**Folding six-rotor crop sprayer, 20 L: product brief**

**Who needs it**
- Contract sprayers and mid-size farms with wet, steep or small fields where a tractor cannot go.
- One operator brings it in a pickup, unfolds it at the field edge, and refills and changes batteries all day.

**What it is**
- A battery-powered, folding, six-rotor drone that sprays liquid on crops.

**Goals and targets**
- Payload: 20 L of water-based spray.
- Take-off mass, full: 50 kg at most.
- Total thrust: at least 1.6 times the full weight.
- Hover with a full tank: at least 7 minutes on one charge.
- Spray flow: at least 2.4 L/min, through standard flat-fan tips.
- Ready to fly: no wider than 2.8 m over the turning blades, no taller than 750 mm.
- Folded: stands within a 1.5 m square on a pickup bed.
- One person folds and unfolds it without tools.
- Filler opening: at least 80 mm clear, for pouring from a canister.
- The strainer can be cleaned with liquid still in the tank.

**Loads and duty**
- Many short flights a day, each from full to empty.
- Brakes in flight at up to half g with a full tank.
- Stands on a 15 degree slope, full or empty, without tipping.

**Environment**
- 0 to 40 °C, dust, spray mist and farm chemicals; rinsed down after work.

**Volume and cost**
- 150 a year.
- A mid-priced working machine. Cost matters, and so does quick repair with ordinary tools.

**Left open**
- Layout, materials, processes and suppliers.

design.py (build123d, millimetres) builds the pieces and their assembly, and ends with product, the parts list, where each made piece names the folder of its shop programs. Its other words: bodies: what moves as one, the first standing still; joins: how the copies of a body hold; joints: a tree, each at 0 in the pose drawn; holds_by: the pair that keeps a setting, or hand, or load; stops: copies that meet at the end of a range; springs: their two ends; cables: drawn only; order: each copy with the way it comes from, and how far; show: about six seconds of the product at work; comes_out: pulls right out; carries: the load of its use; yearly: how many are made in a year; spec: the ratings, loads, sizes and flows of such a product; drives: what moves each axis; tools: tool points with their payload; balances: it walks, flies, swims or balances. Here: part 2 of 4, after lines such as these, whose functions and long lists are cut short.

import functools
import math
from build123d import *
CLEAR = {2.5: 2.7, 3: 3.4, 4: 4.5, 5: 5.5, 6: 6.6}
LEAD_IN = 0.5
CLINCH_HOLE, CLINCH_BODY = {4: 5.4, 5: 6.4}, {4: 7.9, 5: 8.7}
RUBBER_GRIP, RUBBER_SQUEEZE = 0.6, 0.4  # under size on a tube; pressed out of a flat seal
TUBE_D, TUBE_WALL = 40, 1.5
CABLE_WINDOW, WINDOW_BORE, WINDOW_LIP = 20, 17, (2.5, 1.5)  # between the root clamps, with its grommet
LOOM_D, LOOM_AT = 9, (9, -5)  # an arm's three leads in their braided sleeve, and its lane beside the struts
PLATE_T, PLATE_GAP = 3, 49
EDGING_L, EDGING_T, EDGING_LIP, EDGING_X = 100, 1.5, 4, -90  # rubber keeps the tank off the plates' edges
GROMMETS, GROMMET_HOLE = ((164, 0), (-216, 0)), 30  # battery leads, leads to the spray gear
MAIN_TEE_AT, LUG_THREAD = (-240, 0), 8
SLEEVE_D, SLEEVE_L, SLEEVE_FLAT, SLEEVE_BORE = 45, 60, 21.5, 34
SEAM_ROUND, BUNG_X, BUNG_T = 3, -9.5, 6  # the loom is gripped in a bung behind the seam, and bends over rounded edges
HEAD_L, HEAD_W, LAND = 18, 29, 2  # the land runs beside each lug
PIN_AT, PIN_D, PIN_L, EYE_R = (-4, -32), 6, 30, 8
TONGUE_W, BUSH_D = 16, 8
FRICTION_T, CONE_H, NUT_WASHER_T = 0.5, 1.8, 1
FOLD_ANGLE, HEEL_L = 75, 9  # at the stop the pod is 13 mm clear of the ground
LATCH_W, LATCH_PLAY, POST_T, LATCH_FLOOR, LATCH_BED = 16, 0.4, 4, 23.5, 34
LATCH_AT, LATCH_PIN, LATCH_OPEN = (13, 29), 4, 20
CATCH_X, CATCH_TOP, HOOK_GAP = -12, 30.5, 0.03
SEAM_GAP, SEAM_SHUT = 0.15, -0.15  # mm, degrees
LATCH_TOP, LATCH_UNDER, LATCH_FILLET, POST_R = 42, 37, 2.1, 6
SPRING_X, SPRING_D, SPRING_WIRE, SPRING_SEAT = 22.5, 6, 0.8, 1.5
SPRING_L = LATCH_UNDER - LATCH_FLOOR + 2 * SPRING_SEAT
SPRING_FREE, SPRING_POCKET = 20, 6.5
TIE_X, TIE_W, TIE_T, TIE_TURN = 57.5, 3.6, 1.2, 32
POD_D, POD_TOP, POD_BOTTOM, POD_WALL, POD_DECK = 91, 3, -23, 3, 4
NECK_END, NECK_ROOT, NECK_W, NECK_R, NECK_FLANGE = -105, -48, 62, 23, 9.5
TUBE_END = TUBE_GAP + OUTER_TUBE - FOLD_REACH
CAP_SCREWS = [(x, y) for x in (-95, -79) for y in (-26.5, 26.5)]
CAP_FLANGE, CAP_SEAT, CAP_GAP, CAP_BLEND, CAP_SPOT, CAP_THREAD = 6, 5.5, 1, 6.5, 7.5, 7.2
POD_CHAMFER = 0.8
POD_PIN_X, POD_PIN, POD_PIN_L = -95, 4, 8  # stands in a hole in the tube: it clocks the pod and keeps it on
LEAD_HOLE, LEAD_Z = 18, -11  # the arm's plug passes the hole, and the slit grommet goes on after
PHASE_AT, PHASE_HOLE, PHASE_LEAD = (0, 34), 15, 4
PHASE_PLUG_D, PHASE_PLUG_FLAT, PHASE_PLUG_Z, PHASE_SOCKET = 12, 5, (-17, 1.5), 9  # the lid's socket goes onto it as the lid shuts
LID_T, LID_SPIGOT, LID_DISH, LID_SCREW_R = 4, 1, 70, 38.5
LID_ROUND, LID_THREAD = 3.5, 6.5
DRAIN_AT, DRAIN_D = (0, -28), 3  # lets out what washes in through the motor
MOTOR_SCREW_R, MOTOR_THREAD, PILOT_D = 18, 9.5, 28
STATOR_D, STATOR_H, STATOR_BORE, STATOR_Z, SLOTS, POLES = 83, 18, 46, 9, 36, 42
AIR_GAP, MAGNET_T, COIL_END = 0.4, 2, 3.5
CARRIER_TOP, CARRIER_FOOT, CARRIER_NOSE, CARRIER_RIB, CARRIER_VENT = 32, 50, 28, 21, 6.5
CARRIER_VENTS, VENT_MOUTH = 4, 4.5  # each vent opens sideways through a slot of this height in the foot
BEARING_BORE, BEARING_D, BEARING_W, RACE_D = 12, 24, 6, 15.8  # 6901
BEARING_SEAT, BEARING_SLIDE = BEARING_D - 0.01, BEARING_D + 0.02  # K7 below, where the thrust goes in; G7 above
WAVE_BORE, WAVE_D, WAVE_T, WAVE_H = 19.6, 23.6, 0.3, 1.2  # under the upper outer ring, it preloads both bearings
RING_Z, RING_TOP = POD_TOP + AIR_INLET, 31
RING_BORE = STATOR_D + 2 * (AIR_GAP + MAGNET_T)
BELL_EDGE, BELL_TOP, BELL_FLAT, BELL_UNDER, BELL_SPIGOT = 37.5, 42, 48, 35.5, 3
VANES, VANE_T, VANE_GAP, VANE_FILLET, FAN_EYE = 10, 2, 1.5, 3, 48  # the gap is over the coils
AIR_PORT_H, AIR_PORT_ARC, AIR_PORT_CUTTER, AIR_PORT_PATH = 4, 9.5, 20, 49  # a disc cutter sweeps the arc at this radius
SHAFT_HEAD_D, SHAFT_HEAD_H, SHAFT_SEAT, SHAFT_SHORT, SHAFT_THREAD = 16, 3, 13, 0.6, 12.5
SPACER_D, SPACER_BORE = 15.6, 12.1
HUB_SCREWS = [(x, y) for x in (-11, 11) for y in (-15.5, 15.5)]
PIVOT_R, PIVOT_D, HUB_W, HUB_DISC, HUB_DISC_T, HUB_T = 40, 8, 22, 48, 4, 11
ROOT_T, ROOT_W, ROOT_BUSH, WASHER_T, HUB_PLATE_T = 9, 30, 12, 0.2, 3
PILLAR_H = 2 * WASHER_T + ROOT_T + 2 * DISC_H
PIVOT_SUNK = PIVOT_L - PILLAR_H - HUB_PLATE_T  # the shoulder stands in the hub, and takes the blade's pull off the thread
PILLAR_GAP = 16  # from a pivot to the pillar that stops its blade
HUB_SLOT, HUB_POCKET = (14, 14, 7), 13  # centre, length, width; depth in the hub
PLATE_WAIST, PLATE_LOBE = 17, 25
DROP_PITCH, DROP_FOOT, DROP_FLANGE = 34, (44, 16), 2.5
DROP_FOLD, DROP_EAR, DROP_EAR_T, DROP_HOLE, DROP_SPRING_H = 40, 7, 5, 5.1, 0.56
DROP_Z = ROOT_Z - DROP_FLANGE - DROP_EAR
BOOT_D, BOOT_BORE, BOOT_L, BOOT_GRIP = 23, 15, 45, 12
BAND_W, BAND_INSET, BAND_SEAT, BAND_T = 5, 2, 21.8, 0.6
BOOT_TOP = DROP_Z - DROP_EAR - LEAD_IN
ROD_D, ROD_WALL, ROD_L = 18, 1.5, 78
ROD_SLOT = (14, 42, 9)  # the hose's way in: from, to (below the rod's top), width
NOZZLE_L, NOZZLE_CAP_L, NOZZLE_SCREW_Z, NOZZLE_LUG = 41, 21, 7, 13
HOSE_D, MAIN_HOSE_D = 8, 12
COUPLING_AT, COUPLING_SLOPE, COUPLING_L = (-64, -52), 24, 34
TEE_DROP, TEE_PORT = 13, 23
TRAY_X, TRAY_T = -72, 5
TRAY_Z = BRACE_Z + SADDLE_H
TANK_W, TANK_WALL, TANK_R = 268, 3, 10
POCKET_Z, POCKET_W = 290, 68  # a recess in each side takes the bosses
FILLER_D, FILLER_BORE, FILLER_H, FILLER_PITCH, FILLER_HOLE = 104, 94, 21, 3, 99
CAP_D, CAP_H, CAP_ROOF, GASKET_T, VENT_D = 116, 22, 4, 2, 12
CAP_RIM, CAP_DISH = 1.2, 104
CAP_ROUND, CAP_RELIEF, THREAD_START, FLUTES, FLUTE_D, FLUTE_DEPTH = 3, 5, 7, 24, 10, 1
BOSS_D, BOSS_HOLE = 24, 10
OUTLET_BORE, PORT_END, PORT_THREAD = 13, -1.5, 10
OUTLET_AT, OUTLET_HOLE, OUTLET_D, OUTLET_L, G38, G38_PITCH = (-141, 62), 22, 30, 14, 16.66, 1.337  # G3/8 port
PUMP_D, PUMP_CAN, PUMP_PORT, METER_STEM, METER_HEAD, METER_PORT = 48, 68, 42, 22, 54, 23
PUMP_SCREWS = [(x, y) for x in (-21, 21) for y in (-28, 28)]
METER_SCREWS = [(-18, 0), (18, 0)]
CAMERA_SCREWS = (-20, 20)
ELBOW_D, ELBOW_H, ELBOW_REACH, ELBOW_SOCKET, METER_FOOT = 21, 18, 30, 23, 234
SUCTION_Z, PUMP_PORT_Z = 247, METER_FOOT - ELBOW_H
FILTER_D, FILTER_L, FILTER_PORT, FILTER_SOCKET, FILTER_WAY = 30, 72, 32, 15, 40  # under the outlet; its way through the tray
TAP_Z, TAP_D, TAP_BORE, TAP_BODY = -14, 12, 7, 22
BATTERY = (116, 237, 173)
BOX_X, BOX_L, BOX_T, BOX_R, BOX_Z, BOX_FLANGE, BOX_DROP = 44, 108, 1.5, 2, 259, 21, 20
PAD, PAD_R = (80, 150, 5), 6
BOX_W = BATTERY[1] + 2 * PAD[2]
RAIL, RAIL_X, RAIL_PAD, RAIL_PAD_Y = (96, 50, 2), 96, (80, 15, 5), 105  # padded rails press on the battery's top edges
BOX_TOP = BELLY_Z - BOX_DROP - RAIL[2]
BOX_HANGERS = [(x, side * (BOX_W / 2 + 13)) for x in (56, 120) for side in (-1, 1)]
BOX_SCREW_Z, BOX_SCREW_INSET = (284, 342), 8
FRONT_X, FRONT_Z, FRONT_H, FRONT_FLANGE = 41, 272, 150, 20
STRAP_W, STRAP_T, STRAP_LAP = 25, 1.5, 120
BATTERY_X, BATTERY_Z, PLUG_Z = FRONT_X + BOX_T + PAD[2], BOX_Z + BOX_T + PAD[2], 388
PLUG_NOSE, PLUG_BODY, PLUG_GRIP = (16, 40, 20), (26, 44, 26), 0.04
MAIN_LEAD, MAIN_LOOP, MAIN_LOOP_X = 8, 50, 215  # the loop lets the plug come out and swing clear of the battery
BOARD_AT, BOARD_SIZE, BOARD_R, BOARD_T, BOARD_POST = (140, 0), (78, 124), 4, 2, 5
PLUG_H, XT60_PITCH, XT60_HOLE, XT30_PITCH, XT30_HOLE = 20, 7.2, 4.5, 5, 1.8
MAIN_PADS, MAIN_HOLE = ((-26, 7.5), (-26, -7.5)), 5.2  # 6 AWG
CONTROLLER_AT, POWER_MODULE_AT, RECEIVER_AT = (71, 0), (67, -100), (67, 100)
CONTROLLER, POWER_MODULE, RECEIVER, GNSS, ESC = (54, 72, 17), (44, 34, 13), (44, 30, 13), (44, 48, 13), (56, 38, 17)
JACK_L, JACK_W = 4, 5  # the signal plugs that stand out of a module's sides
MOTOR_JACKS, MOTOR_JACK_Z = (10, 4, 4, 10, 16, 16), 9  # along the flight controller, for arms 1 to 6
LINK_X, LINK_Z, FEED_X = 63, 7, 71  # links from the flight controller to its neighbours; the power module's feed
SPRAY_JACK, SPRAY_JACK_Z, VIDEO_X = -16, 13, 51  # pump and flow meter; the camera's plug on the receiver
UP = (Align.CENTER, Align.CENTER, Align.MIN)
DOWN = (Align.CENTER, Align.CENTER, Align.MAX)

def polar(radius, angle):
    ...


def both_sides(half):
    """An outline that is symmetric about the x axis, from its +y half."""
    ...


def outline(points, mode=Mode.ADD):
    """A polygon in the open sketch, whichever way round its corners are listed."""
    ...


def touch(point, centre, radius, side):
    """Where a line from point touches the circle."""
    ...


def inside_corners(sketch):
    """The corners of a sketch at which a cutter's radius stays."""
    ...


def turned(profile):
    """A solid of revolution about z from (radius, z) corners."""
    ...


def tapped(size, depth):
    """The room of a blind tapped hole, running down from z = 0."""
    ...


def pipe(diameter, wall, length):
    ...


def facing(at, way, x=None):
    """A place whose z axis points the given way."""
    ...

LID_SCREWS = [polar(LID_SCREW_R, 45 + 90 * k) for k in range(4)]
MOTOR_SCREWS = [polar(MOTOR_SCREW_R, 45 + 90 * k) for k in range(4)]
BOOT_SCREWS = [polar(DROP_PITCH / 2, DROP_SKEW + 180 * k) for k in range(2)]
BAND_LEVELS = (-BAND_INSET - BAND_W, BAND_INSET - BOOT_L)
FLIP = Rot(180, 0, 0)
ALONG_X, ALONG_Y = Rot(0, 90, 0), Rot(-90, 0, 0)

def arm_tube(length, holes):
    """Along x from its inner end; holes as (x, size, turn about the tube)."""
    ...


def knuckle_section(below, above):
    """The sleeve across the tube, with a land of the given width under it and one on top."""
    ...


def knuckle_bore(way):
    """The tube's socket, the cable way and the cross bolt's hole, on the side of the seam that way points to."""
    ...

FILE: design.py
def seam_edge(knuckle):
    """Where the cable way meets the seam."""
    return [e for e in knuckle.edges().filter_by(GeomType.CIRCLE) if abs(e.radius - SLEEVE_BORE / 2) < 0.01 and abs(e.arc_center.X) < 1]


POSTS_W = LATCH_W + LATCH_PLAY + 2 * POST_T


def make_inner_knuckle():
    """Fork below, catch on top."""
    under, seam = -SLEEVE_D / 2, -SEAM_GAP
    with BuildPart() as knuckle:
        extrude(Plane.YZ.offset(-SLEEVE_L) * knuckle_section(0, 0), amount=SLEEVE_L + seam)
        extrude(Plane.YZ.offset(-HEAD_L) * knuckle_section(HEAD_W + 2 * LAND, LATCH_W + 2 * LAND), amount=HEAD_L + seam)
        with BuildSketch(Plane.XZ) as cheek:
            with Locations(PIN_AT):
                Circle(EYE_R)
            outline([(-HEAD_L, under), (-HEAD_L, under - 2.5), touch((-HEAD_L, under - 2.5), PIN_AT, EYE_R, 1),
                     PIN_AT, (seam, PIN_AT[1]), (seam, under)])
            fillet(inside_corners(cheek.sketch_local), 4.2)
        extrude(amount=HEAD_W / 2, both=True)
        with Locations((0, 0, under)):
            Box(SLEEVE_L, TONGUE_W + 2 * FRICTION_T, SLEEVE_D, align=DOWN, mode=Mode.SUBTRACT)
        with BuildSketch(Plane.XZ):  # the ramp lifts the hook as the arm shuts
            outline([(seam, LATCH_FLOOR), (CATCH_X + 2.5, CATCH_TOP), (CATCH_X, CATCH_TOP), (CATCH_X, LATCH_FLOOR)])
        extrude(amount=LATCH_W / 2, both=True)
        add(knuckle_bore(-1), mode=Mode.SUBTRACT)
        fillet(seam_edge(knuckle), SEAM_ROUND)
        with Locations(Pos(PIN_AT[0], 0, PIN_AT[1]) * ALONG_Y):
            Cylinder(PIN_D / 2, 2 * HEAD_W, mode=Mode.SUBTRACT)
    return knuckle.part


def make_outer_knuckle():
    """Tongue below, with the heel that ends the fold; posts and spring seat for the latch on top."""
    under, crown = -SLEEVE_D / 2, PIN_AT[1] + EYE_R
    flat = Vector(*PIN_AT) + Vector(*polar(under - PIN_AT[1], 90 + FOLD_ANGLE))
    heel = flat + Vector(*polar(HEEL_L, 180 + FOLD_ANGLE))
    with BuildPart() as knuckle:
        extrude(Plane.YZ * knuckle_section(0, 0), amount=SLEEVE_L)
        extrude(Plane.YZ * knuckle_section(0, POSTS_W + 2 * LAND), amount=LATCH_BED)
        extrude(Plane.YZ * knuckle_section(TONGUE_W + 2 * LAND, 0), amount=HEAD_L)
        with BuildSketch(Plane.XZ):
            with Locations(PIN_AT):
                Circle(EYE_R)
            outline([(0, under), (0, crown), (PIN_AT[0], crown), touch((flat.X, flat.Y), PIN_AT, EYE_R, -1),
                     (flat.X, flat.Y), (heel.X, heel.Y),
                     touch((heel.X, heel.Y), PIN_AT, EYE_R, 1), touch((HEAD_L, under), PIN_AT, EYE_R, -1), (HEAD_L, under)])
        extrude(amount=TONGUE_W / 2, both=True)
        with BuildSketch(Plane.XZ):
            with Locations(LATCH_AT):
                Circle(POST_R)
                Rectangle(2 * POST_R, LATCH_AT[1] - LATCH_FLOOR, align=(Align.CENTER, Align.MAX))
            with Locations((LATCH_AT[0], LATCH_FLOOR)):
                Rectangle(4 * POST_R, POST_R, align=(Align.CENTER, Align.MAX), mode=Mode.SUBTRACT)
        extrude(amount=POSTS_W / 2, both=True)
        with Locations((LATCH_AT[0], 0, LATCH_FLOOR)):
            Box(SLEEVE_L, LATCH_W + LATCH_PLAY, SLEEVE_D, align=UP, mode=Mode.SUBTRACT)
        add(knuckle_bore(1), mode=Mode.SUBTRACT)
        fillet(seam_edge(knuckle), SEAM_ROUND)
        for (x, z), size in ((PIN_AT, BUSH_D), (LATCH_AT, LATCH_PIN - 0.02)):
            with Locations(Pos(x, 0, z) * ALONG_Y):
                Cylinder(size / 2, 2 * HEAD_W, mode=Mode.SUBTRACT)
        with Locations((SPRING_X, 0, LATCH_FLOOR - SPRING_SEAT)):
            Cylinder(SPRING_POCKET / 2, POST_R, align=UP, mode=Mode.SUBTRACT)
    return knuckle.part


def make_latch():
    """A sprung hook: its heel rests on the knuckle when shut, its tail when open."""
    (x, z), turn = LATCH_AT, math.radians(LATCH_OPEN)
    hook, tail = CATCH_X - HOOK_GAP, LATCH_BED - 1
    tail_z = z - (z - LATCH_FLOOR - (tail - x) * math.sin(turn)) / math.cos(turn)
    with BuildPart() as latch:
        with BuildSketch(Plane.XZ) as side:
            outline([(hook, 26), (hook, 33.5), (0, 33.5), (3, LATCH_FLOOR), (6, LATCH_FLOOR),
                     (x, 24.5), (x + 4.5, z - 2), (x + 4.5, LATCH_UNDER),
                     (tail - 3.5, LATCH_UNDER), (tail - 3.5, tail_z), (tail, tail_z), (tail, LATCH_TOP), (-25, LATCH_TOP + 1), (-25, 39),
                     (hook - 6, 37), (hook - 6, 30), (hook - 3, 26)])
            fillet(inside_corners(side.sketch_local), LATCH_FILLET)
            with Locations(LATCH_AT):
                Circle(LATCH_PIN / 2 + 0.025, mode=Mode.SUBTRACT)
        extrude(amount=LATCH_W / 2, both=True)
        with Locations((SPRING_X, 0, LATCH_UNDER + SPRING_SEAT)):
            Cylinder(SPRING_POCKET / 2, POST_R, align=DOWN, mode=Mode.SUBTRACT)
    return latch.part


def make_latch_spring():
    return pipe(SPRING_D, SPRING_WIRE, SPRING_L)


BUNG_D, BUNG_HOLE, BUNG_OFFSET = SLEEVE_BORE + RUBBER_GRIP, LOOM_D - RUBBER_GRIP, math.hypot(*LOOM_AT)


def make_loom_bung():
    """Anchors the loom and shuts the inner tube against water; the knife cut through which the loom is laid in is left out"""
    with BuildPart() as bung:
        with BuildSketch():
            Circle(BUNG_D / 2)
            with Locations((BUNG_OFFSET, 0)):
                Circle(BUNG_HOLE / 2, mode=Mode.SUBTRACT)
        extrude(amount=BUNG_T)
    return bung.part


# ---- Motor pod

def make_motor_mount():
    """The controller's housing, open below, with the lower half of the tube clamp."""
    edge, face = (NECK_W / 2, -NECK_FLANGE), -CAP_GAP / 2
    with BuildPart() as mount:
        with BuildSketch(Plane.XY.offset(POD_BOTTOM)) as plan_view:
            Circle(POD_D / 2)
            Rectangle(-NECK_ROOT, NECK_W, align=(Align.MAX, Align.CENTER))
            fillet(inside_corners(plan_view.sketch_local), 12)
        extrude(amount=POD_TOP - POD_BOTTOM)
        chamfer(mount.edges().group_by(Axis.Z)[-1], POD_CHAMFER)
        with BuildSketch(Plane.YZ.offset(NECK_END)):
            Circle(NECK_R)
            y, z = touch(edge, (0, 0), NECK_R, -1)
            outline([(-edge[0], face), (-edge[0], edge[1]), (-y, z), (y, z), edge, (edge[0], face)])
            with Locations((0, face)):
                Rectangle(NECK_W, NECK_W, align=(Align.CENTER, Align.MIN), mode=Mode.SUBTRACT)
        extrude(amount=NECK_ROOT - NECK_END)
        with BuildSketch(Plane.XY.offset(POD_BOTTOM)) as room:
            Circle(POD_D / 2 - POD_WALL)
            with Locations(*LID_SCREWS):
                Circle(4.5, mode=Mode.SUBTRACT)
            fillet([v for v in room.vertices() if abs(math.hypot(v.X, v.Y) - POD_D / 2 + POD_WALL) < 0.01 and abs(v.Y) > 1], 4.2)
        extrude(amount=POD_TOP - POD_DECK - POD_BOTTOM, mode=Mode.SUBTRACT)
        with Locations((0, 0, POD_BOTTOM)):
            Cylinder(POD_D / 2 - POD_WALL, LID_SPIGOT, align=UP, mode=Mode.SUBTRACT)
        with Locations(Pos(TUBE_END, 0, 0) * ALONG_X):
            Cylinder(TUBE_D / 2, POD_D, align=DOWN, mode=Mode.SUBTRACT)
        with Locations(Pos(TUBE_END, 0, LEAD_Z) * ALONG_X):
            Cylinder(LEAD_HOLE / 2, 14, align=UP, mode=Mode.SUBTRACT)
        with Locations((POD_PIN_X, 0, 0)):
            Cylinder(POD_PIN / 2 - 0.01, POD_D, align=DOWN, mode=Mode.SUBTRACT)
        for places, size in (([(0, 0)], PILOT_D), (MOTOR_SCREWS, CLEAR[4]), ([PHASE_AT], PHASE_HOLE)):
            with Locations(*places):
                Cylinder(size / 2, 3 * POD_DECK, mode=Mode.SUBTRACT)
        with Locations(*((x, y, face) for x, y in CAP_SCREWS)):
            add(tapped(4, CAP_THREAD), mode=Mode.SUBTRACT)
        with Locations(*(Pos(x, y, POD_BOTTOM + LID_SPIGOT) * FLIP for x, y in LID_SCREWS)):
            add(tapped(3, LID_THREAD), mode=Mode.SUBTRACT)
    return mount.part


def make_mount_cap():
    """The upper half of the tube clamp, shut toward the motor."""
    with BuildPart() as cap:
        with BuildSketch(Plane.YZ.offset(NECK_END)) as section:
            Circle(NECK_R)
            Rectangle(NECK_W, 2 * CAP_FLANGE)
            with Locations((0, CAP_GAP / 2)):
                Rectangle(2 * NECK_W, NECK_W, align=(Align.CENTER, Align.MAX), mode=Mode.SUBTRACT)
            fillet(inside_corners(section.sketch_local), CAP_BLEND)
        extrude(amount=NECK_ROOT - NECK_END - 0.3)
        with Locations(Pos(TUBE_END + 0.5, 0, 0) * ALONG_X):
            Cylinder(TUBE_D / 2, POD_D, align=DOWN, mode=Mode.SUBTRACT)
        with Locations(*((x, y, CAP_SEAT) for x, y in CAP_SCREWS)):
            Cylinder(CAP_SPOT / 2, NECK_R, align=UP, mode=Mode.SUBTRACT)
            Cylinder(CLEAR[4] / 2, NECK_R, mode=Mode.SUBTRACT)
    return cap.part


def make_pod_lid():
    """Origin on its outer face."""
    rim, spigot, top = POD_D / 2, POD_D / 2 - POD_WALL - 0.1, LID_T + LID_SPIGOT
    with BuildPart() as lid:
        add(turned([(0, 0), (rim, 0), (rim, LID_T), (spigot, LID_T), (spigot, top),
                    (LID_DISH / 2, top), (LID_DISH / 2, LID_T), (0, LID_T)]))
        fillet(lid.edges().filter_by(GeomType.CIRCLE).group_by(Axis.Z)[0], LID_ROUND)
        for places, size in ((LID_SCREWS, CLEAR[3]), (BOOT_SCREWS, 3), ([DRAIN_AT], DRAIN_D)):
            with Locations(*places):
                Cylinder(size / 2, 4 * LID_T, mode=Mode.SUBTRACT)
    return lid.part


LOWER_SEAT, UPPER_SEAT, STATOR_TOP = POD_TOP + BEARING_W, CARRIER_TOP - BEARING_W, STATOR_Z + STATOR_H
CARRIER_OUTSIDE = [(PILOT_D / 2 - 0.35, 0), (PILOT_D / 2 - 0.05, 0.3), (PILOT_D / 2 - 0.05, POD_TOP),
                   (CARRIER_FOOT / 2, POD_TOP), (CARRIER_FOOT / 2, STATOR_Z),
                   (STATOR_BORE / 2 - 0.03, STATOR_Z), (STATOR_BORE / 2 - 0.03, STATOR_TOP - LEAD_IN), (STATOR_BORE / 2 - 0.53, STATOR_TOP),
                   (CARRIER_NOSE / 2, STATOR_TOP), (CARRIER_NOSE / 2, CARRIER_TOP)]
CARRIER_INSIDE = [(BEARING_SEAT / 2 + 0.3, 0), (BEARING_SEAT / 2, 0.3), (BEARING_SEAT / 2, LOWER_SEAT),
                  (CARRIER_RIB / 2, LOWER_SEAT), (CARRIER_RIB / 2, UPPER_SEAT - WAVE_H),
                  (BEARING_SLIDE / 2, UPPER_SEAT - WAVE_H), (BEARING_SLIDE / 2, CARRIER_TOP - 0.3), (BEARING_SLIDE / 2 + 0.3, CARRIER_TOP)]


def make_stator_carrier():
    """Seats for the stator and two 6901 bearings"""
    with BuildPart() as carrier:
        add(turned(CARRIER_OUTSIDE + CARRIER_INSIDE[::-1]))
        with Locations(*(Pos(x, y, POD_TOP) * FLIP for x, y in MOTOR_SCREWS)):
            add(tapped(4, MOTOR_THREAD), mode=Mode.SUBTRACT)
        with PolarLocations(MOTOR_SCREW_R, CARRIER_VENTS):
            Cylinder(CARRIER_VENT / 2, CARRIER_TOP, align=UP, mode=Mode.SUBTRACT)
        with BuildSketch(Plane.XY.offset(POD_TOP)):
            with PolarLocations(MOTOR_SCREW_R, CARRIER_VENTS):
                Rectangle(CARRIER_FOOT / 2, CARRIER_VENT, align=(Align.MIN, Align.CENTER))
        extrude(amount=VENT_MOUTH, mode=Mode.SUBTRACT)
    return carrier.part


BELL_LIP, BELL_BORE, VANE_Z = RING_TOP - BELL_SPIGOT, RING_BORE - 3.6, STATOR_TOP + COIL_END + VANE_GAP
BELL_OUTSIDE = [(RING_BORE / 2 - 0.33, BELL_LIP), (RING_BORE / 2 - 0.03, BELL_LIP + 0.3),
                (RING_BORE / 2 - 0.03, RING_TOP), (POD_D / 2, RING_TOP),
                (POD_D / 2, BELL_EDGE - 1), (POD_D / 2 - 1.5, BELL_EDGE), (BELL_FLAT / 2, BELL_TOP)]
BELL_INSIDE = [(BELL_BORE / 2, BELL_LIP), (BELL_BORE / 2, VANE_Z), (FAN_EYE / 2, VANE_Z), (FAN_EYE / 2, BELL_UNDER),
               (SHAFT_SEAT / 2, BELL_UNDER), (SHAFT_SEAT / 2, BELL_TOP - LEAD_IN), (SHAFT_SEAT / 2 + LEAD_IN, BELL_TOP)]
VANE_PITCH = 360 / VANES
AIR_PORT_START = (VANE_PITCH - AIR_PORT_ARC) / 2  # each port lies midway between two vanes


def make_bell():
    """With its shaft and magnet ring in, it is balanced by putty inside the rim."""
    with BuildPart() as bell:
        add(turned(BELL_OUTSIDE + BELL_INSIDE[::-1]))
        with BuildSketch(Plane.XY.offset(VANE_Z)) as channels:
            Circle(BELL_BORE / 2)
            with PolarLocations(0, VANES):
                Rectangle(POD_D / 2, VANE_T, align=(Align.MIN, Align.CENTER), mode=Mode.SUBTRACT)
            fillet([v for v in channels.vertices() if math.hypot(v.X, v.Y) > FAN_EYE / 2], VANE_FILLET)
        extrude(amount=BELL_UNDER - VANE_Z, mode=Mode.SUBTRACT)
        with BuildSketch(Plane.XY.offset(VANE_Z)):
            with BuildLine(mode=Mode.PRIVATE):
                path = CenterArc((0, 0), AIR_PORT_PATH, AIR_PORT_START, AIR_PORT_ARC)
            with PolarLocations(0, VANES):
                SlotArc(path, AIR_PORT_CUTTER)
        extrude(amount=AIR_PORT_H, mode=Mode.SUBTRACT)
        with Locations(*HUB_SCREWS):
            Cylinder(2, BELL_TOP, align=UP, mode=Mode.SUBTRACT)  # M4
    return bell.part


SHAFT_FOOT, SHAFT_TOP, SHAFT_STEP = POD_TOP + SHAFT_SHORT, BELL_TOP + SHAFT_HEAD_H, BELL_UNDER + LEAD_IN
SHAFT_OUTSIDE = [(BEARING_BORE / 2 - LEAD_IN, SHAFT_FOOT), (BEARING_BORE / 2, SHAFT_FOOT + LEAD_IN),
                 (BEARING_BORE / 2, SHAFT_STEP), (SHAFT_SEAT / 2 + 0.02, SHAFT_STEP + LEAD_IN),
                 (SHAFT_SEAT / 2 + 0.02, BELL_TOP), (SHAFT_HEAD_D / 2, BELL_TOP),
                 (SHAFT_HEAD_D / 2, SHAFT_TOP - LEAD_IN), (SHAFT_HEAD_D / 2 - LEAD_IN, SHAFT_TOP)]


def make_rotor_shaft():
    """Its head takes the thrust from the bell and centres the hub"""
    with BuildPart() as shaft:
        add(turned([(0, SHAFT_FOOT), *SHAFT_OUTSIDE, (0, SHAFT_TOP)]))
        with Locations(Pos(0, 0, SHAFT_FOOT) * FLIP):
            add(tapped(5, SHAFT_THREAD), mode=Mode.SUBTRACT)
    return shaft.part


def make_bearing_spacer():
    return pipe(SPACER_D, (SPACER_D - SPACER_BORE) / 2, UPPER_SEAT - LOWER_SEAT)


def make_bell_spacer():
    return pipe(SPACER_D, (SPACER_D - SPACER_BORE) / 2, BELL_UNDER - CARRIER_TOP)


def hub_slots():
    with BuildSketch() as slots:
        with Locations((-HUB_SLOT[0], 0), (HUB_SLOT[0], 0)):
            SlotOverall(*HUB_SLOT[1:])
    return slots.sketch

def make_prop_hub():
    """Origin on the bell's top face."""
    top = HUB_T + PILLAR_H
    with BuildPart() as hub:
        with BuildSketch() as foot:
            Circle(HUB_DISC / 2)
            SlotCenterToCenter(2 * PIVOT_R, HUB_W)
            fillet(inside_corners(foot.sketch_local), 4)
        extrude(amount=HUB_DISC_T)
        with BuildSketch():
            SlotCenterToCenter(2 * PIVOT_R, HUB_W)
        extrude(amount=HUB_T)
        Box(2 * (PIVOT_R - PILLAR_GAP), HUB_W, top, align=UP)
        extrude(Plane.XY.offset(top) * hub_slots(), amount=-HUB_POCKET, mode=Mode.SUBTRACT)
        Cylinder(SHAFT_HEAD_D / 2 + 0.03, SHAFT_HEAD_H + LEAD_IN, align=UP, mode=Mode.SUBTRACT)
        for places, size in ((HUB_SCREWS, CLEAR[4]), ([(-PIVOT_R, 0), (PIVOT_R, 0)], 6), ([(0, 0)], 4)):
            with Locations(*places):
                Cylinder(size / 2, top, align=UP, mode=Mode.SUBTRACT)
        with Locations(*((x, 0, HUB_T - PIVOT_SUNK) for x in (-PIVOT_R, PIVOT_R))):
            Cylinder(PIVOT_D / 2 + 0.015, PIVOT_SUNK, align=UP, mode=Mode.SUBTRACT)
    return hub.part


def make_hub_plate():
    with BuildPart() as plate:
        with BuildSketch() as plan_view:
            Rectangle(2 * PIVOT_R, PLATE_WAIST)
            Circle(HUB_W / 2)
            with Locations((-PIVOT_R, 0), (PIVOT_R, 0)):
                Circle(PLATE_LOBE / 2)
            fillet(inside_corners(plan_view.sketch_local), 10)
            add(hub_slots(), mode=Mode.SUBTRACT)
            Circle(CLEAR[4] / 2, mode=Mode.SUBTRACT)
            with Locations((-PIVOT_R, 0), (PIVOT_R, 0)):
                Circle(PIVOT_D / 2 + 0.025, mode=Mode.SUBTRACT)
        extrude(amount=HUB_PLATE_T)
    return plate.part


# ---- Nozzle drop

def make_rod_root():
    """The fixed half of the rod's hinge; origin on the hinge's axis, which runs along y"""
    ear = DROP_EAR - LEAD_IN
    with BuildPart() as root:
        with BuildSketch(Plane.XY.offset(DROP_EAR)):
            SlotOverall(*DROP_FOOT)
            with GridLocations(DROP_PITCH, 0, 2, 1):
                Circle(CLEAR[3] / 2, mode=Mode.SUBTRACT)
        extrude(amount=DROP_FLANGE)
        with BuildSketch(Plane.XZ.offset(FRICTION_T / 2)):
            Circle(ear)
            Rectangle(2 * ear, DROP_EAR, align=(Align.CENTER, Align.MIN))
            Circle(DROP_HOLE / 2, mode=Mode.SUBTRACT)
        extrude(amount=DROP_EAR_T)
    return root.part


STUB_END, STUB_BORE = BOOT_TOP - BOOT_GRIP - DROP_Z, 13
STUB_OUTSIDE = [(ROD_D / 2 - 2 * LEAD_IN, STUB_END), (ROD_D / 2, STUB_END + 2 * LEAD_IN), (ROD_D / 2, -DROP_EAR)]
STUB_ROOF = -DROP_EAR - 3


def make_rod_stub():
    """The turning half, with the boot's spigot; one flat of its ear meets the root's flange at each end of the swing"""
    x, z = polar(DROP_EAR, 90 + DROP_FOLD)
    with BuildPart() as stub:
        add(turned([(0, STUB_ROOF), (STUB_BORE / 2, STUB_ROOF), (STUB_BORE / 2, STUB_END), *STUB_OUTSIDE, (0, -DROP_EAR)]))
        with BuildSketch(Plane.XZ.offset(-FRICTION_T / 2)):
            outline([(DROP_EAR, -DROP_EAR), (DROP_EAR, DROP_EAR), (0, DROP_EAR), (x, z),
                     (-DROP_EAR, z - (DROP_EAR + x) * math.tan(math.radians(DROP_FOLD))), (-DROP_EAR, -DROP_EAR)])
            Circle(DROP_HOLE / 2, mode=Mode.SUBTRACT)
        extrude(amount=-DROP_EAR_T)
    return stub.part


def make_rod_boot():
    """Silicone sleeve that yields when the nozzle strikes something; origin at its upper end."""
    with BuildPart() as boot:
        Cylinder(BOOT_D / 2, BOOT_L, align=DOWN)
        Cylinder(BOOT_BORE / 2, BOOT_L, align=DOWN, mode=Mode.SUBTRACT)
        with Locations((0, 0, -BOOT_GRIP), (0, 0, -BOOT_L)):
            Cylinder((ROD_D - RUBBER_GRIP) / 2, BOOT_GRIP, align=UP, mode=Mode.SUBTRACT)
        with Locations(*((0, 0, z) for z in BAND_LEVELS)):  # seats for the bands
            add(make_ring(BAND_SEAT, 2 * BOOT_D, BAND_W), mode=Mode.SUBTRACT)
    return boot.part


def make_drop_rod():
    """Origin at its lower end; the hose comes in by the slot and runs down inside."""
    start, end, width = ROD_SLOT
    with BuildPart() as rod:
        add(pipe(ROD_D, ROD_WALL, ROD_L))
        with BuildSketch(Plane.YZ):
            with Locations((0, ROD_L - (start + end) / 2)):
                SlotOverall(end - start, width, rotation=90)
        extrude(amount=-ROD_D, mode=Mode.SUBTRACT)
        with Locations(Pos(0, 0, NOZZLE_SCREW_Z) * ALONG_Y):
            Cylinder(CLEAR[2.5] / 2, ROD_D, align=UP, mode=Mode.SUBTRACT)
    return rod.part


# ---- Tank fittings, spin-welded to the moulding

NECK_OUTSIDE = [(FILLER_HOLE / 2 - 0.1, -TANK_WALL), (FILLER_HOLE / 2 - 0.1, 0),
                (FILLER_D / 2 + 2, 0), (FILLER_D / 2 + 2, 2), (FILLER_D / 2 - 2, 2),
                (FILLER_D / 2 - 2, THREAD_START), (FILLER_D / 2, THREAD_START), (FILLER_D / 2, FILLER_H - 2), (FILLER_D / 2 - 2, FILLER_H)]
CAP_SEAT_Z = FILLER_H + GASKET_T - RUBBER_SQUEEZE
CAP_TOP = CAP_SEAT_Z + CAP_ROOF
CAP_FOOT = CAP_TOP - CAP_H
CAP_INSIDE = [(FILLER_D / 2, CAP_FOOT), (FILLER_D / 2, CAP_SEAT_Z - CAP_RELIEF), (FILLER_D / 2 + 0.3, CAP_SEAT_Z - CAP_RELIEF),
              (FILLER_D / 2 + 0.3, CAP_SEAT_Z), (VENT_D / 2, CAP_SEAT_Z), (VENT_D / 2, CAP_TOP)]
CAP_TOP_FACE = [(CAP_DISH / 2, CAP_TOP + CAP_RIM), (CAP_DISH / 2 - CAP_RIM, CAP_TOP)]


def make_filler_neck():
    """Thread M104 x 3"""
    return turned([(FILLER_BORE / 2, -TANK_WALL), *NECK_OUTSIDE, (FILLER_BORE / 2, FILLER_H)])


def make_filler_cap():
    with BuildPart() as cap:
        add(turned([(CAP_D / 2, CAP_FOOT), (CAP_D / 2, CAP_TOP + CAP_RIM), *CAP_TOP_FACE, *CAP_INSIDE[::-1]]))
        fillet(cap.edges().filter_by(GeomType.CIRCLE).group_by(Axis.Z)[-1].sort_by(SortBy.RADIUS)[-1], CAP_ROUND)
        with PolarLocations(CAP_D / 2 + FLUTE_D / 2 - FLUTE_DEPTH, FLUTES):  # finger grip
            Cylinder(FLUTE_D / 2, CAP_TOP + CAP_RIM, align=UP, mode=Mode.SUBTRACT)
    return cap.part


def make_cap_gasket():
    """It stays in the cap, behind the thread."""
    return pipe(FILLER_D + 0.4, 7.5, GASKET_T)


BOSS_H = POCKET_Z - TRAY_Z - TRAY_T


def make_tank_boss():
    """Takes an M6 insert"""
    return turned([(3.5, 0), (BOSS_D / 2, 0), (BOSS_D / 2, BOSS_H), (0, BOSS_H), (0, BOSS_HOLE), (3.5, BOSS_HOLE)])


def make_outlet_boss():
    """G3/8 port; origin on the tank's floor"""
    core = (G38 - G38_PITCH) / 2
    return turned([(G38 / 2, -OUTLET_L), (OUTLET_D / 2, -OUTLET_L), (OUTLET_D / 2, 0), (OUTLET_HOLE / 2 - 0.1, 0),
                   (OUTLET_HOLE / 2 - 0.1, TANK_WALL), (OUTLET_BORE / 2, TANK_WALL),
                   (OUTLET_BORE / 2, PORT_END), (core, PORT_END), (core, PORT_THREAD - OUTLET_L), (G38 / 2, PORT_THREAD - OUTLET_L)])


# ---- Battery box

def folded(corners, thickness, radius):
    """A strip along the corners of its middle line, with bends of the given inner radius."""
    with BuildSketch() as strip:
        with BuildLine() as middle:
            FilletPolyline(*corners, radius=radius + thickness / 2)
        trace(line_width=thickness)
    return strip.sketch


BOX_SIDE = BOX_W / 2 + BOX_T
BOX_SCREW_X = (BOX_X + BOX_SCREW_INSET, BOX_X + BOX_L - BOX_SCREW_INSET)


def side_holes(xs, y, outward=1):
    return [facing((x, side * y, z), (0, side * outward, 0)) for x in xs for side in (-1, 1) for z in BOX_SCREW_Z]


def make_battery_box():
    y, low, high = BOX_SIDE - BOX_T / 2, BOX_Z + BOX_T / 2, BOX_TOP - BOX_T / 2
    half = [(y, low), (y, high), (BOX_SIDE + BOX_FLANGE, high)]
    with BuildPart() as box:
        extrude(Plane.YZ.offset(BOX_X) * folded([(-a, b) for a, b in half[::-1]] + half, BOX_T, BOX_R), amount=BOX_L, dir=(1, 0, 0))
        with Locations(*side_holes(BOX_SCREW_X, y), *(Pos(*at, high) for at in BOX_HANGERS)):
            Cylinder(CLINCH_HOLE[4] / 2, 2 * BOX_T, mode=Mode.SUBTRACT)
    return box.part


def make_box_front():
    x, y = FRONT_X + BOX_T / 2, BOX_SIDE + BOX_T / 2
    with BuildPart() as front:
        extrude(Plane.XY.offset(FRONT_Z) * folded(both_sides([(x, y), (FRONT_X + FRONT_FLANGE, y)][::-1]), BOX_T, BOX_R),
                amount=FRONT_H, dir=(0, 0, 1))
        with Locations(*side_holes(BOX_SCREW_X[:1], y)):
            Cylinder(2.5, 2 * BOX_T, mode=Mode.SUBTRACT)
    return front.part


def make_battery_rail():
    """Clamped on the box's flange; the other side takes the same piece turned over"""
    with BuildPart() as rail:
        with BuildSketch():
            with Locations((RAIL_X, BOX_SIDE + BOX_FLANGE)):
                RectangleRounded(*RAIL[:2], PAD_R, align=(Align.CENTER, Align.MAX))
            with Locations(*BOX_HANGERS[1::2]):
                Circle(CLEAR[4] / 2, mode=Mode.SUBTRACT)
        extrude(amount=RAIL[2])
    return rail.part


def make_rail_pad():
    with BuildPart() as pad:
        Box(*RAIL_PAD, align=DOWN)
    return pad.part


def make_battery_pad():
    with BuildPart() as pad:
        with BuildSketch():
            RectangleRounded(*PAD[:2], PAD_R)
        extrude(amount=PAD[2])
    return pad.part


# ---- Standard parts

CAP_HEADS = {3: (5.5, 3, 2.5), 4: (7, 4, 3), 5: (8.5, 5, 4), 6: (10, 6, 5)}  # ISO 4762: across, high, key
BUTTON_HEADS = {2.5: (4.7, 1.4, 1.5), 3: (5.7, 1.65, 2), 4: (7.6, 2.2, 2.5), 5: (9.5, 2.75, 3)}  # ISO 7380
LOCK_NUTS = {4: (7, 3.2, 5), 5: (8, 4.7, 6.2)}  # ISO 10511: across flats, hexagon, height


def hexagon(flats, z, height, mode=Mode.ADD):
    """A hexagonal prism in the open part."""
    extrude(Plane.XY.offset(z) * Face(Wire.make_polygon([polar(flats / math.sqrt(3), 60 * k) for k in range(6)])), amount=height, mode=mode)


def make_cap_screw(size, length):
    across, high, key = CAP_HEADS[size]
    with BuildPart() as screw:
        add(turned([(0, -length), (0.39 * size, -length), (size / 2, 0.12 * size - length), (size / 2, 0),
                    (across / 2, 0), (across / 2, 0.9 * high), (0.45 * across, high), (0, high)]))
        hexagon(key, high / 2, high, Mode.SUBTRACT)
    return screw.part


def make_button_screw(size, length):
    across, high, key = BUTTON_HEADS[size]
    with BuildPart() as screw:
        with BuildSketch(Plane.XZ):
            with BuildLine():
                Polyline((0.62 * key, high), (0, high), (0, -length), (0.39 * size, -length), (size / 2, 0.12 * size - length),
                         (size / 2, 0), (across / 2, 0), (across / 2, 0.15 * high))
                RadiusArc((across / 2, 0.15 * high), (0.62 * key, high), -0.6 * across)
            make_face()
        revolve(axis=Axis.Z)
        hexagon(key, 0.4 * high, high, Mode.SUBTRACT)
    return screw.part


def make_lock_nut(size):
    flats, metal, high = LOCK_NUTS[size]
    with BuildPart() as nut:
        hexagon(flats, 0, metal)
        Cylinder(0.47 * flats, high, align=UP)
        Cylinder(size / 2, high, align=UP, mode=Mode.SUBTRACT)
    return nut.part


def make_standoff(size, flats, length):
    with BuildPart() as standoff:
        hexagon(flats, 0, length)
        Cylinder(size / 2, length, align=UP, mode=Mode.SUBTRACT)
    return standoff.part


def make_ring(bore, across, high):
    """Washers, spacers, bushes and bearing rings."""
    return pipe(across, (across - bore) / 2, high)


def make_disc_spring(bore, across, thickness, high):
    """A conical spring as fitted, standing on its outer rim."""
    return turned([(across / 2, 0), (across / 2, thickness), (bore / 2, high), (bore / 2, high - thickness)])


def make_wave_washer():
    """Three waves, pressed from 2.2 down to the working height."""
    wave = (WAVE_H - WAVE_T) / 2
    rims = [Edge.make_spline([(*polar(d / 2, a), wave + wave * math.cos(math.radians(3 * a))) for a in range(0, 360, 10)], periodic=True)
            for d in (WAVE_BORE, WAVE_D)]
    with BuildPart() as washer:
        extrude(Face.make_surface_from_curves(*rims), amount=WAVE_T, dir=(0, 0, 1))
    return washer.part


def make_clinch_nut(size):
    bore, shank, body = size / 2, CLINCH_HOLE[size] / 2, CLINCH_BODY[size] / 2
    return turned([(bore, -0.9), (shank, -0.9), (shank, 0), (body, 0), (body, 2), (bore, 2)])


def make_insert():
    return turned([(3, -8), (3.5, -8), (3.5, 0), (3, 0)])


def make_dowel(size, length):
    r = size / 2
    return turned([(0, 0), (r - 0.4, 0), (r, 0.4), (r, length - 0.4), (r - 0.4, length), (0, length)])


# ISO 7379, by shoulder: thread, its length, neck across and long, head across and high, key
SHOULDER_SCREWS = {6: (5, 9.5, 3.86, 2.4, 10, 4.5, 3), 8: (6, 11, 4.58, 2.6, 13, 5.5, 4)}


def make_shoulder_screw(size, length):
    """Origin at the shoulder's end."""
    thread_d, reach, neck, neck_l, across, high, key = SHOULDER_SCREWS[size]
    r, top = size / 2 - 0.01, length + high
    with BuildPart() as screw:
        add(turned([(0, -reach), (0.4 * thread_d, -reach), (thread_d / 2, 0.1 * thread_d - reach), (thread_d / 2, -neck_l),
                    (neck / 2, -neck_l), (neck / 2, 0), (r - 0.2, 0), (r, 0.2), (r, length), (across / 2, length),
                    (across / 2, top - 0.5), (across / 2 - 0.5, top), (0, top)]))
        hexagon(key, top - 0.55 * high, high, Mode.SUBTRACT)
    return screw.part


def make_grommet():
    r = GROMMET_HOLE / 2
    return turned([(r - 3, -2), (r + 2.5, -2), (r + 2.5, 0), (r, 0), (r, PLATE_T),
                   (r + 2.5, PLATE_T), (r + 2.5, PLATE_T + 2), (r - 3, PLATE_T + 2)])


def make_phase_grommet():
    """Origin under its flange, which the stator keeps in; the phase plug floats in it."""
    r, shank, bore = PHASE_HOLE / 2, (PHASE_HOLE + RUBBER_GRIP) / 2, (PHASE_PLUG_D - RUBBER_GRIP) / 2
    return turned([(bore, -POD_DECK - 2), (r - 0.5, -POD_DECK - 2), (shank, -POD_DECK),
                   (shank, 0), (r + 1.2, 0), (r + 1.2, 1.5), (bore, 1.5)])


def make_window_grommet():
    """As it sits in an arm tube's wall; the tube runs along x, the window looks up."""
    lip, flange = WINDOW_LIP
    with BuildPart() as grommet:
        with Locations(Pos(-TUBE_D / 2, 0, 0) * ALONG_X):
            add(pipe(TUBE_D + 2 * flange, TUBE_WALL + 2 * flange, TUBE_D))
        Cylinder(CABLE_WINDOW / 2 + lip, TUBE_D, align=UP, mode=Mode.INTERSECT)
        with Locations((-TUBE_D / 2, 0, 0)):
            add(arm_tube(TUBE_D, [(TUBE_D / 2, CABLE_WINDOW, 0)]), mode=Mode.SUBTRACT)
        Cylinder(WINDOW_BORE / 2, TUBE_D, align=UP, mode=Mode.SUBTRACT)
    return grommet.part


def make_edging():
    """A rubber channel on a plate's edge; the edge runs along y, the plate lies toward +x."""
    with BuildPart() as edging:
        with BuildSketch(Plane.XZ):
            with Locations((-EDGING_T, -EDGING_T)):
                RectangleRounded(EDGING_LIP + EDGING_T, PLATE_T + 2 * EDGING_T, 1, align=Align.MIN)
            Rectangle(2 * EDGING_LIP, PLATE_T, align=Align.MIN, mode=Mode.SUBTRACT)
        extrude(amount=EDGING_L / 2, both=True)
    return edging.part


TIED_HOSE = polar((SLEEVE_D + HOSE_D) / 2 + 0.1, TIE_TURN - 90)


def make_cable_tie():
    """Drawn tight round a knuckle's sleeve and the hose, both along x."""
    lean = math.degrees(math.acos((SLEEVE_D - HOSE_D) / 2 / math.hypot(*TIED_HOSE)))
    with BuildPart() as tie:
        with BuildSketch(Plane.YZ):
            for grow, mode in ((TIE_T, Mode.ADD), (0, Mode.SUBTRACT)):
                sleeve, hose = ([polar(d / 2 + grow, TIE_TURN - 90 + a) for a in (-lean, lean)] for d in (SLEEVE_D, HOSE_D))
                Circle(SLEEVE_D / 2 + grow, mode=mode)
                with Locations(TIED_HOSE):
                    Circle(HOSE_D / 2 + grow, mode=mode)
                outline([*sleeve, *((TIED_HOSE[0] + y, TIED_HOSE[1] + z) for y, z in hose[::-1])], mode)
        extrude(amount=TIE_W / 2, both=True)
        with Locations(Rot(-50, 0, 0) * Pos(0, 0, -SLEEVE_D / 2 - TIE_T / 2)):
            Box(5.6, 6, 4, align=DOWN)
    return tie.part


def make_lead_tie():
    """Drawn tight round both battery leads, it stops a pull at the board"""
    span = 2 * MAIN_PADS[0][1]
    with BuildPart() as tie:
        with BuildSketch():
            SlotCenterToCenter(span, MAIN_LEAD + 2 * TIE_T, rotation=90)
            SlotCenterToCenter(span, MAIN_LEAD, rotation=90, mode=Mode.SUBTRACT)
        extrude(amount=TIE_W)
        with Locations((MAIN_LEAD / 2 + TIE_T / 2, 0, 0)):
            Box(4, 6, 5.6, align=(Align.MIN, Align.CENTER, Align.MIN))
    return tie.part


# ---- Bought units

def make_stator():
    """Laminated core with its 36 coils"""
    yoke, tip = STATOR_BORE / 2 + 4, STATOR_D / 2
    with BuildPart() as stator:
        with BuildSketch(Plane.XY.offset(STATOR_Z)):
            Circle(yoke)
            with PolarLocations(0, SLOTS):
                outline(both_sides([(yoke - 1, 1.3), (tip - 1.2, 1.3), (tip - 1.2, 2.7), (tip - 0.1, 2.7)]))
            Circle(STATOR_BORE / 2, mode=Mode.SUBTRACT)
        extrude(amount=STATOR_H)
        with BuildSketch(Plane.XY.offset(STATOR_Z - COIL_END)):
            with PolarLocations(0, SLOTS):
                outline(both_sides([(yoke + 0.8, 2.1), (tip - 2, 3.1)]))
        extrude(amount=STATOR_H + 2 * COIL_END)
    return stator.part


def make_magnet_ring():
    """Steel flux ring with 42 magnets."""
    with BuildPart() as ring:
        with Locations((0, 0, RING_Z)):
            add(make_ring(RING_BORE, POD_D, RING_TOP - RING_Z))
        with Locations((0, 0, STATOR_Z)), PolarLocations(RING_BORE / 2 - MAGNET_T, POLES):
            Box(MAGNET_T + 0.2, 5.2, STATOR_H, align=(Align.MIN, Align.CENTER, Align.MIN))
    return ring.part


def make_module(length, width, height, jacks, radius=3):
    """A cased electronic unit with plugs at (x, side, z)"""
    with BuildPart() as module:
        with BuildSketch():
            RectangleRounded(length, width - 2 * JACK_L, radius)
        extrude(amount=height)
        chamfer(module.edges().group_by(Axis.Z)[-1], 1)
        with Locations(*((x, side * (width / 2 - JACK_L), z) for x, side, z in jacks)):
            Box(JACK_W, 2 * JACK_L, JACK_W)
    return module.part


def make_flight_controller():
    row = [*((x, MOTOR_JACK_Z) for x in MOTOR_JACKS[::2]), (LINK_X - CONTROLLER_AT[0], LINK_Z), (SPRAY_JACK, SPRAY_JACK_Z)]
    return make_module(*CONTROLLER, [(x, side, z) for x, z in row for side in (-1, 1)])


def make_power_module():
    return make_module(*POWER_MODULE, [(x - POWER_MODULE_AT[0], 1, LINK_Z)
                                       for x in (LINK_X, FEED_X - XT30_PITCH / 2, FEED_X + XT30_PITCH / 2)])


def make_receiver():
    return make_module(*RECEIVER, [(LINK_X - RECEIVER_AT[0], -1, LINK_Z), (VIDEO_X - RECEIVER_AT[0], 1, LINK_Z)])


def make_satellite_module():
    return make_module(*GNSS, [(0, 1, LINK_Z)], radius=16)


def phase_nose(play):
    """The phase plug's section; the flat keys it."""
    with BuildSketch() as nose:
        Circle(PHASE_PLUG_D / 2 + play)
        with Locations((PHASE_PLUG_FLAT + play, 0)):
            Rectangle(PHASE_PLUG_D, 2 * PHASE_PLUG_D, align=(Align.MIN, Align.CENTER), mode=Mode.SUBTRACT)
    return nose.sketch


def make_phase_plug():
    """Soldered to the stator's leads, it goes into the deck with the motor; origin at its nose"""
    with BuildPart() as plug:
        extrude(phase_nose(0), amount=PHASE_SOCKET + LEAD_IN)
        chamfer(plug.edges().group_by(Axis.Z)[0], LEAD_IN)
        with Locations((0, 0, PHASE_SOCKET + LEAD_IN)):
            Cylinder(PHASE_PLUG_D / 2, PHASE_PLUG_Z[1] - PHASE_PLUG_Z[0] - PHASE_SOCKET - LEAD_IN, align=UP)
    return plug.part


def make_speed_controller():
    """Potted board; the phase socket stands on a wing, above the lid's spigot"""
    floor = PHASE_PLUG_Z[0] - POD_BOTTOM
    with BuildPart() as controller:
        with BuildSketch():
            RectangleRounded(*ESC[:2], 3)
        extrude(amount=ESC[2])
        chamfer(controller.edges().group_by(Axis.Z)[-1], 1)
        with BuildSketch(Plane.XY.offset(floor + PHASE_SOCKET)):
            SlotCenterPoint((0, PHASE_AT[1] / 2), PHASE_AT, PHASE_HOLE)
        extrude(amount=LID_SPIGOT + LEAD_IN - floor - PHASE_SOCKET)
        extrude(Pos(*PHASE_AT, floor - LEAD_IN) * phase_nose(0.05), amount=ESC[2], mode=Mode.SUBTRACT)
    return controller.part


def make_plug_pair(length, width, pitch, hole):
    with BuildPart() as plug:
        with BuildSketch() as section:
            Rectangle(width, length)
            chamfer(section.vertices().group_by(Axis.Y)[0], width / 3.5)
        extrude(amount=PLUG_H - 3)
        with Locations((0, -pitch / 2), (0, pitch / 2)):
            Cylinder(0.3 * pitch, PLUG_H, align=UP)
            Cylinder(hole / 2 - 0.1, BOARD_T + 1, align=DOWN)
    return plug.part


def make_battery():
    """Origin under the middle of its front face; a grip and the socket are at the back"""
    with BuildPart() as pack:
        Box(*BATTERY, align=(Align.MIN, Align.CENTER, Align.MIN))
        fillet(pack.edges(), 5)
        with Locations((BATTERY[0], 0, BATTERY[2] - 20)):
            Box(40, 100, 16, mode=Mode.SUBTRACT)
        with Locations((BATTERY[0], 0, PLUG_Z - BATTERY_Z)):
            Box(*PLUG_NOSE, align=(Align.MAX, Align.CENTER, Align.CENTER), mode=Mode.SUBTRACT)
    return pack.part


def make_battery_plug():
    """Origin on the battery's back"""
    with BuildPart() as plug:
        Box(PLUG_NOSE[0], *(size + PLUG_GRIP for size in PLUG_NOSE[1:]), align=(Align.MAX, Align.CENTER, Align.CENTER))
        Box(*PLUG_BODY, align=(Align.MIN, Align.CENTER, Align.CENTER))
        fillet(plug.edges().group_by(Axis.X)[-1], 3)
    return plug.part


def make_strap():
    y, back = BOX_SIDE + STRAP_T / 2, BATTERY_X + BATTERY[0] + STRAP_T / 2
    with BuildPart() as strap:
        extrude(folded(both_sides([(BOX_SCREW_X[1] - 12, y), (back, y)]), STRAP_T, 1.5), amount=STRAP_W / 2, both=True)
        with Locations((back + STRAP_T, 0, 0)):
            Box(STRAP_T, STRAP_LAP, STRAP_W)
        with Locations(*(Pos(BOX_SCREW_X[1], side * y, 0) * ALONG_Y for side in (-1, 1))):
            Cylinder(CLEAR[4] / 2, 2 * STRAP_T, mode=Mode.SUBTRACT)
    return strap.part


def make_antenna():
    """Stub antenna; origin under the plate, which its threaded jack passes."""
    return turned([(0, 7), (3, 7), (3, 0), (4.5, 0), (4.5, -22), (3, -68), (0, -69)])


def make_jack_nut():
    return make_standoff(6, 8, 2.5)


def push_in(hose, length):
    """A push-in port along z, with its release collar."""
    r, body = hose / 2, hose / MAIN_HOSE_D * ELBOW_D / 2
    return turned([(0, 0), (body, 0), (body, length - 3), (r + 1, length - 3), (r + 1, length - 1.5),
                   (r + 2.5, length - 1.5), (r + 2.5, length), (0, length)])


def waterway(hose, length, depth):
    """The passage in a push-in port, and the socket that the hose ends in."""
    r = hose / 2
    return turned([(0, 0), (r - 1.5, 0), (r - 1.5, length - depth), (r + 0.05, length - depth), (r + 0.05, length + 1), (0, length + 1)])


def make_coupling():
    with BuildPart() as coupling:
        with Locations(ALONG_X, Rot(0, -90, 0)):
            add(push_in(HOSE_D, COUPLING_L / 2))
            add(waterway(HOSE_D, COUPLING_L / 2, 12), mode=Mode.SUBTRACT)
    return coupling.part


def make_tee(branch):
    """8 mm run along x, the branch below; origin on its mounting lug."""
    ports = [(Pos(0, 0, -TEE_DROP) * turn, size) for turn, size in ((ALONG_X, HOSE_D), (Rot(0, -90, 0), HOSE_D), (FLIP, branch))]
    with BuildPart() as tee:
        Box(10, 10, TEE_DROP, align=DOWN)
        for place, size in ports:
            add(place * push_in(size, TEE_PORT))
        for place, size in ports:
            add(place * waterway(size, TEE_PORT, 12), mode=Mode.SUBTRACT)
        Cylinder(1.5, LUG_THREAD, align=DOWN, mode=Mode.SUBTRACT)
    return tee.part


def make_elbow():
    """Swivelling push-in elbow, G3/8 to 12 mm; origin under its hexagon, the hose leaves along x."""
    with BuildPart() as elbow:
        hexagon(20, 0, 6)
        Cylinder(G38 / 2, 8, align=DOWN)
        Cylinder(9.5, ELBOW_H, align=UP)
        with Locations((0, 0, ELBOW_H)):
            Sphere(ELBOW_D / 2)
        add(Pos(0, 0, ELBOW_H) * ALONG_X * push_in(MAIN_HOSE_D, ELBOW_REACH))
        add(Pos(0, 0, ELBOW_H) * ALONG_X * waterway(MAIN_HOSE_D, ELBOW_REACH, ELBOW_SOCKET), mode=Mode.SUBTRACT)
        with Locations((0, 0, ELBOW_H + 4)):
            Cylinder(4.2, 2 * ELBOW_H, align=DOWN, mode=Mode.SUBTRACT)
    return elbow.part


def make_suction_filter():
    """Origin on the tank's port. With the tap shut the bowl screws off to clean the screen; opened again, the tap drains the tank"""
    r, head, bowl = FILTER_D / 2, TAP_Z - 9, -FILTER_PORT - 12
    port = Pos(0, 0, -FILTER_PORT) * Rot(90, 0, 0)
    with BuildPart() as body:
        add(turned([(0, 8), (G38 / 2, 8), (G38 / 2, 0), (TAP_BODY / 2, 0), (TAP_BODY / 2, head), (r, head), (r, bowl), (r + 2, bowl),
                    (r + 2, bowl - 7), (r, bowl - 7), (r - 1, 3 - FILTER_L), (r - 4, -FILTER_L), (0, -FILTER_L)]))
        hexagon(TAP_BODY + 1, -5, 5)
        add(port * push_in(MAIN_HOSE_D, ELBOW_REACH))
        add(turned([(0, 8), (TAP_BORE / 2, 8), (TAP_BORE / 2, bowl - 1), (r - 2, bowl - 1), (r - 3, 3 - FILTER_L), (0, 3 - FILTER_L)]),
            mode=Mode.SUBTRACT)
        with Locations((0, -TAP_BORE - 2, -FILTER_PORT)):
            Cylinder(TAP_BORE / 2, FILTER_SOCKET, align=DOWN, mode=Mode.SUBTRACT)
        add(port * Pos(0, 0, TAP_BORE - 2) * waterway(MAIN_HOSE_D, ELBOW_REACH - TAP_BORE + 2, FILTER_SOCKET), mode=Mode.SUBTRACT)
        with Locations(Pos(-TAP_BORE, 0, TAP_Z) * ALONG_X):
            Cylinder(TAP_D / 2 + 0.03, TAP_BODY, align=UP, mode=Mode.SUBTRACT)
    return body.part


def make_filter_tap():
    """The filter's plug cock, open; its axis runs along x"""
    with BuildPart() as tap:
        with Locations(Pos(0.1 - TAP_BORE, 0, 0) * ALONG_X):
            Cylinder(TAP_D / 2, TAP_BORE + TAP_BODY / 2 + 1, align=UP)
        with Locations((TAP_BODY / 2 + 0.5, 0, 0)):
            Box(7.5, 4, 16, align=(Align.MIN, Align.CENTER, Align.CENTER))
        Cylinder(TAP_BORE / 2, TAP_BODY, mode=Mode.SUBTRACT)
    return tap.part


def make_flow_meter():
    """Origin under the tray: inlet toward the tank, G3/8 outlet below, turbine housing above."""
    foot, inlet = METER_FOOT - TRAY_Z, Pos(0, 0, SUCTION_Z - TRAY_Z) * ALONG_X
    with BuildPart() as meter:
        with Locations((0, 0, foot)):
            Cylinder(METER_STEM / 2, METER_HEAD - foot, align=UP)
        with Locations(Pos(0, 0, METER_HEAD) * ALONG_X):
            Cylinder(21, 26)
        with BuildSketch():
            SlotOverall(46, 14)
            with Locations(*METER_SCREWS):
                Circle(2, mode=Mode.SUBTRACT)
        extrude(amount=-LUG_THREAD)
        add(inlet * push_in(MAIN_HOSE_D, METER_PORT))
        add(inlet * waterway(MAIN_HOSE_D, METER_PORT, 10), mode=Mode.SUBTRACT)
        with Locations((0, 0, foot)):
            Cylinder(G38 / 2, PORT_THREAD, align=UP, mode=Mode.SUBTRACT)
            Cylinder(4.2, 19, align=UP, mode=Mode.SUBTRACT)
    return meter.part


def pump_rotor(play):
    shaft, core, low, high = 3 + play, 10 + play, 20 - play, PUMP_CAN - 18 + play
    return turned([(0, 2 - play), (shaft, 2 - play), (shaft, low), (core, low), (core, high), (shaft, high),
                   (shaft, PUMP_CAN + play), (0, PUMP_CAN + play)])


def make_pump():
    """Origin under the tray: diaphragm head below, the motor's closed can above."""
    port = PUMP_PORT_Z - TRAY_Z
    ports = [Pos(0, 0, port) * Rot(side * 90, 0, 0) for side in (-1, 1)]
    with BuildPart() as pump:
        with BuildSketch():
            RectangleRounded(52, 66, 5)
            with Locations(*PUMP_SCREWS):
                Circle(2, mode=Mode.SUBTRACT)
        extrude(amount=-LUG_THREAD)
        Cylinder(23, 30, align=DOWN)
        with BuildSketch(Plane.XY.offset(-30)):
            RectangleRounded(54, 54, 12)
        extrude(amount=port + 18)
        Cylinder(PUMP_D / 2, PUMP_CAN, align=UP)
        chamfer(pump.edges().group_by(Axis.Z)[-1], 3)
        add(pump_rotor(0.05), mode=Mode.SUBTRACT)
        with Locations(*ports):
            add(push_in(MAIN_HOSE_D, PUMP_PORT))
            add(waterway(MAIN_HOSE_D, PUMP_PORT, 15), mode=Mode.SUBTRACT)
    return pump.part


def make_pump_rotor():
    """It turns inside the can"""
    return pump_rotor(0)


def make_camera():
    """Forward camera between two lamps; origin on the tray."""
    with BuildPart() as camera:
        Box(28, 96, 32, align=UP)
        fillet(camera.edges().filter_by(Axis.X), 7)
        for y, radius in ((-32, 11), (0, 8), (32, 11)):
            with Locations(Pos(-14, y, 16) * ALONG_X):
                Cylinder(radius, 8)
                Cylinder(radius - 2, 8, align=DOWN, mode=Mode.SUBTRACT)
        with Locations(*((0, y) for y in CAMERA_SCREWS)):
            Cylinder(2, 8, align=UP, mode=Mode.SUBTRACT)
    return camera.part


def make_nozzle_body():
    """Origin at the rod's end, which its collar grips; the diaphragm drip stop points outward."""
    r = ROD_D / 2 - ROD_WALL - 0.05
    with BuildPart() as body:
        add(turned([(0, 13), (r, 13), (r, 0), (10.5, 0), (10.5, -6), (8, -6), (8, -NOZZLE_L - 9), (0, -NOZZLE_L - 9)]))
        with Locations(Pos(0, 0, -20) * ALONG_X):
            add(turned([(0, 0), (9, 0), (9, 9), (13.5, 9), (13.5, 27), (12, 29), (8.5, 29), (8.5, 40), (7, 42), (0, 42)]))
            with Locations((0, 0, 11)), PolarLocations(14.5, 10):  # grip on the drip stop's nut
                Cylinder(2, 20, align=UP, mode=Mode.SUBTRACT)
        add(make_ring(ROD_D + 0.1, 21, 12))
        with Locations(Pos(0, ROD_D / 2 + LEAD_IN, NOZZLE_SCREW_Z) * ALONG_Y):
            Cylinder(3.5, NOZZLE_LUG - ROD_D / 2 - LEAD_IN, align=UP)
        with Locations(Pos(0, ROD_D / 2 - LEAD_IN, NOZZLE_SCREW_Z) * ALONG_Y):
            Cylinder(CLEAR[2.5] / 2, NOZZLE_LUG, align=UP, mode=Mode.SUBTRACT)
        add(Pos(0, 0, -NOZZLE_L - 9) * waterway(HOSE_D, NOZZLE_L + 22, 13), mode=Mode.SUBTRACT)
        with Locations(Pos(0, r, NOZZLE_SCREW_Z) * ALONG_Y):
            Cylinder(1.25, 6.2, mode=Mode.SUBTRACT)
    return body.part


def make_nozzle_cap():
    """Winged bayonet cap with its flat-fan tip; origin at its mouth, the fan spreads along x."""
    with BuildPart() as cap:
        add(turned([(0, 0), (12.5, 0), (12.5, -13), (9, -16), (5, -16), (4, -NOZZLE_CAP_L), (0, -NOZZLE_CAP_L)]))
        with BuildSketch(Plane.XY.offset(-2)):
            SlotOverall(36, 5, rotation=40)
        extrude(amount=-10)
        Cylinder(8, 9, align=DOWN, mode=Mode.SUBTRACT)
        Cylinder(0.8, NOZZLE_CAP_L, align=DOWN, mode=Mode.SUBTRACT)
        with Locations((0, 0, -NOZZLE_CAP_L)):
            Box(12, 1.2, 3, mode=Mode.SUBTRACT)
    return cap.part
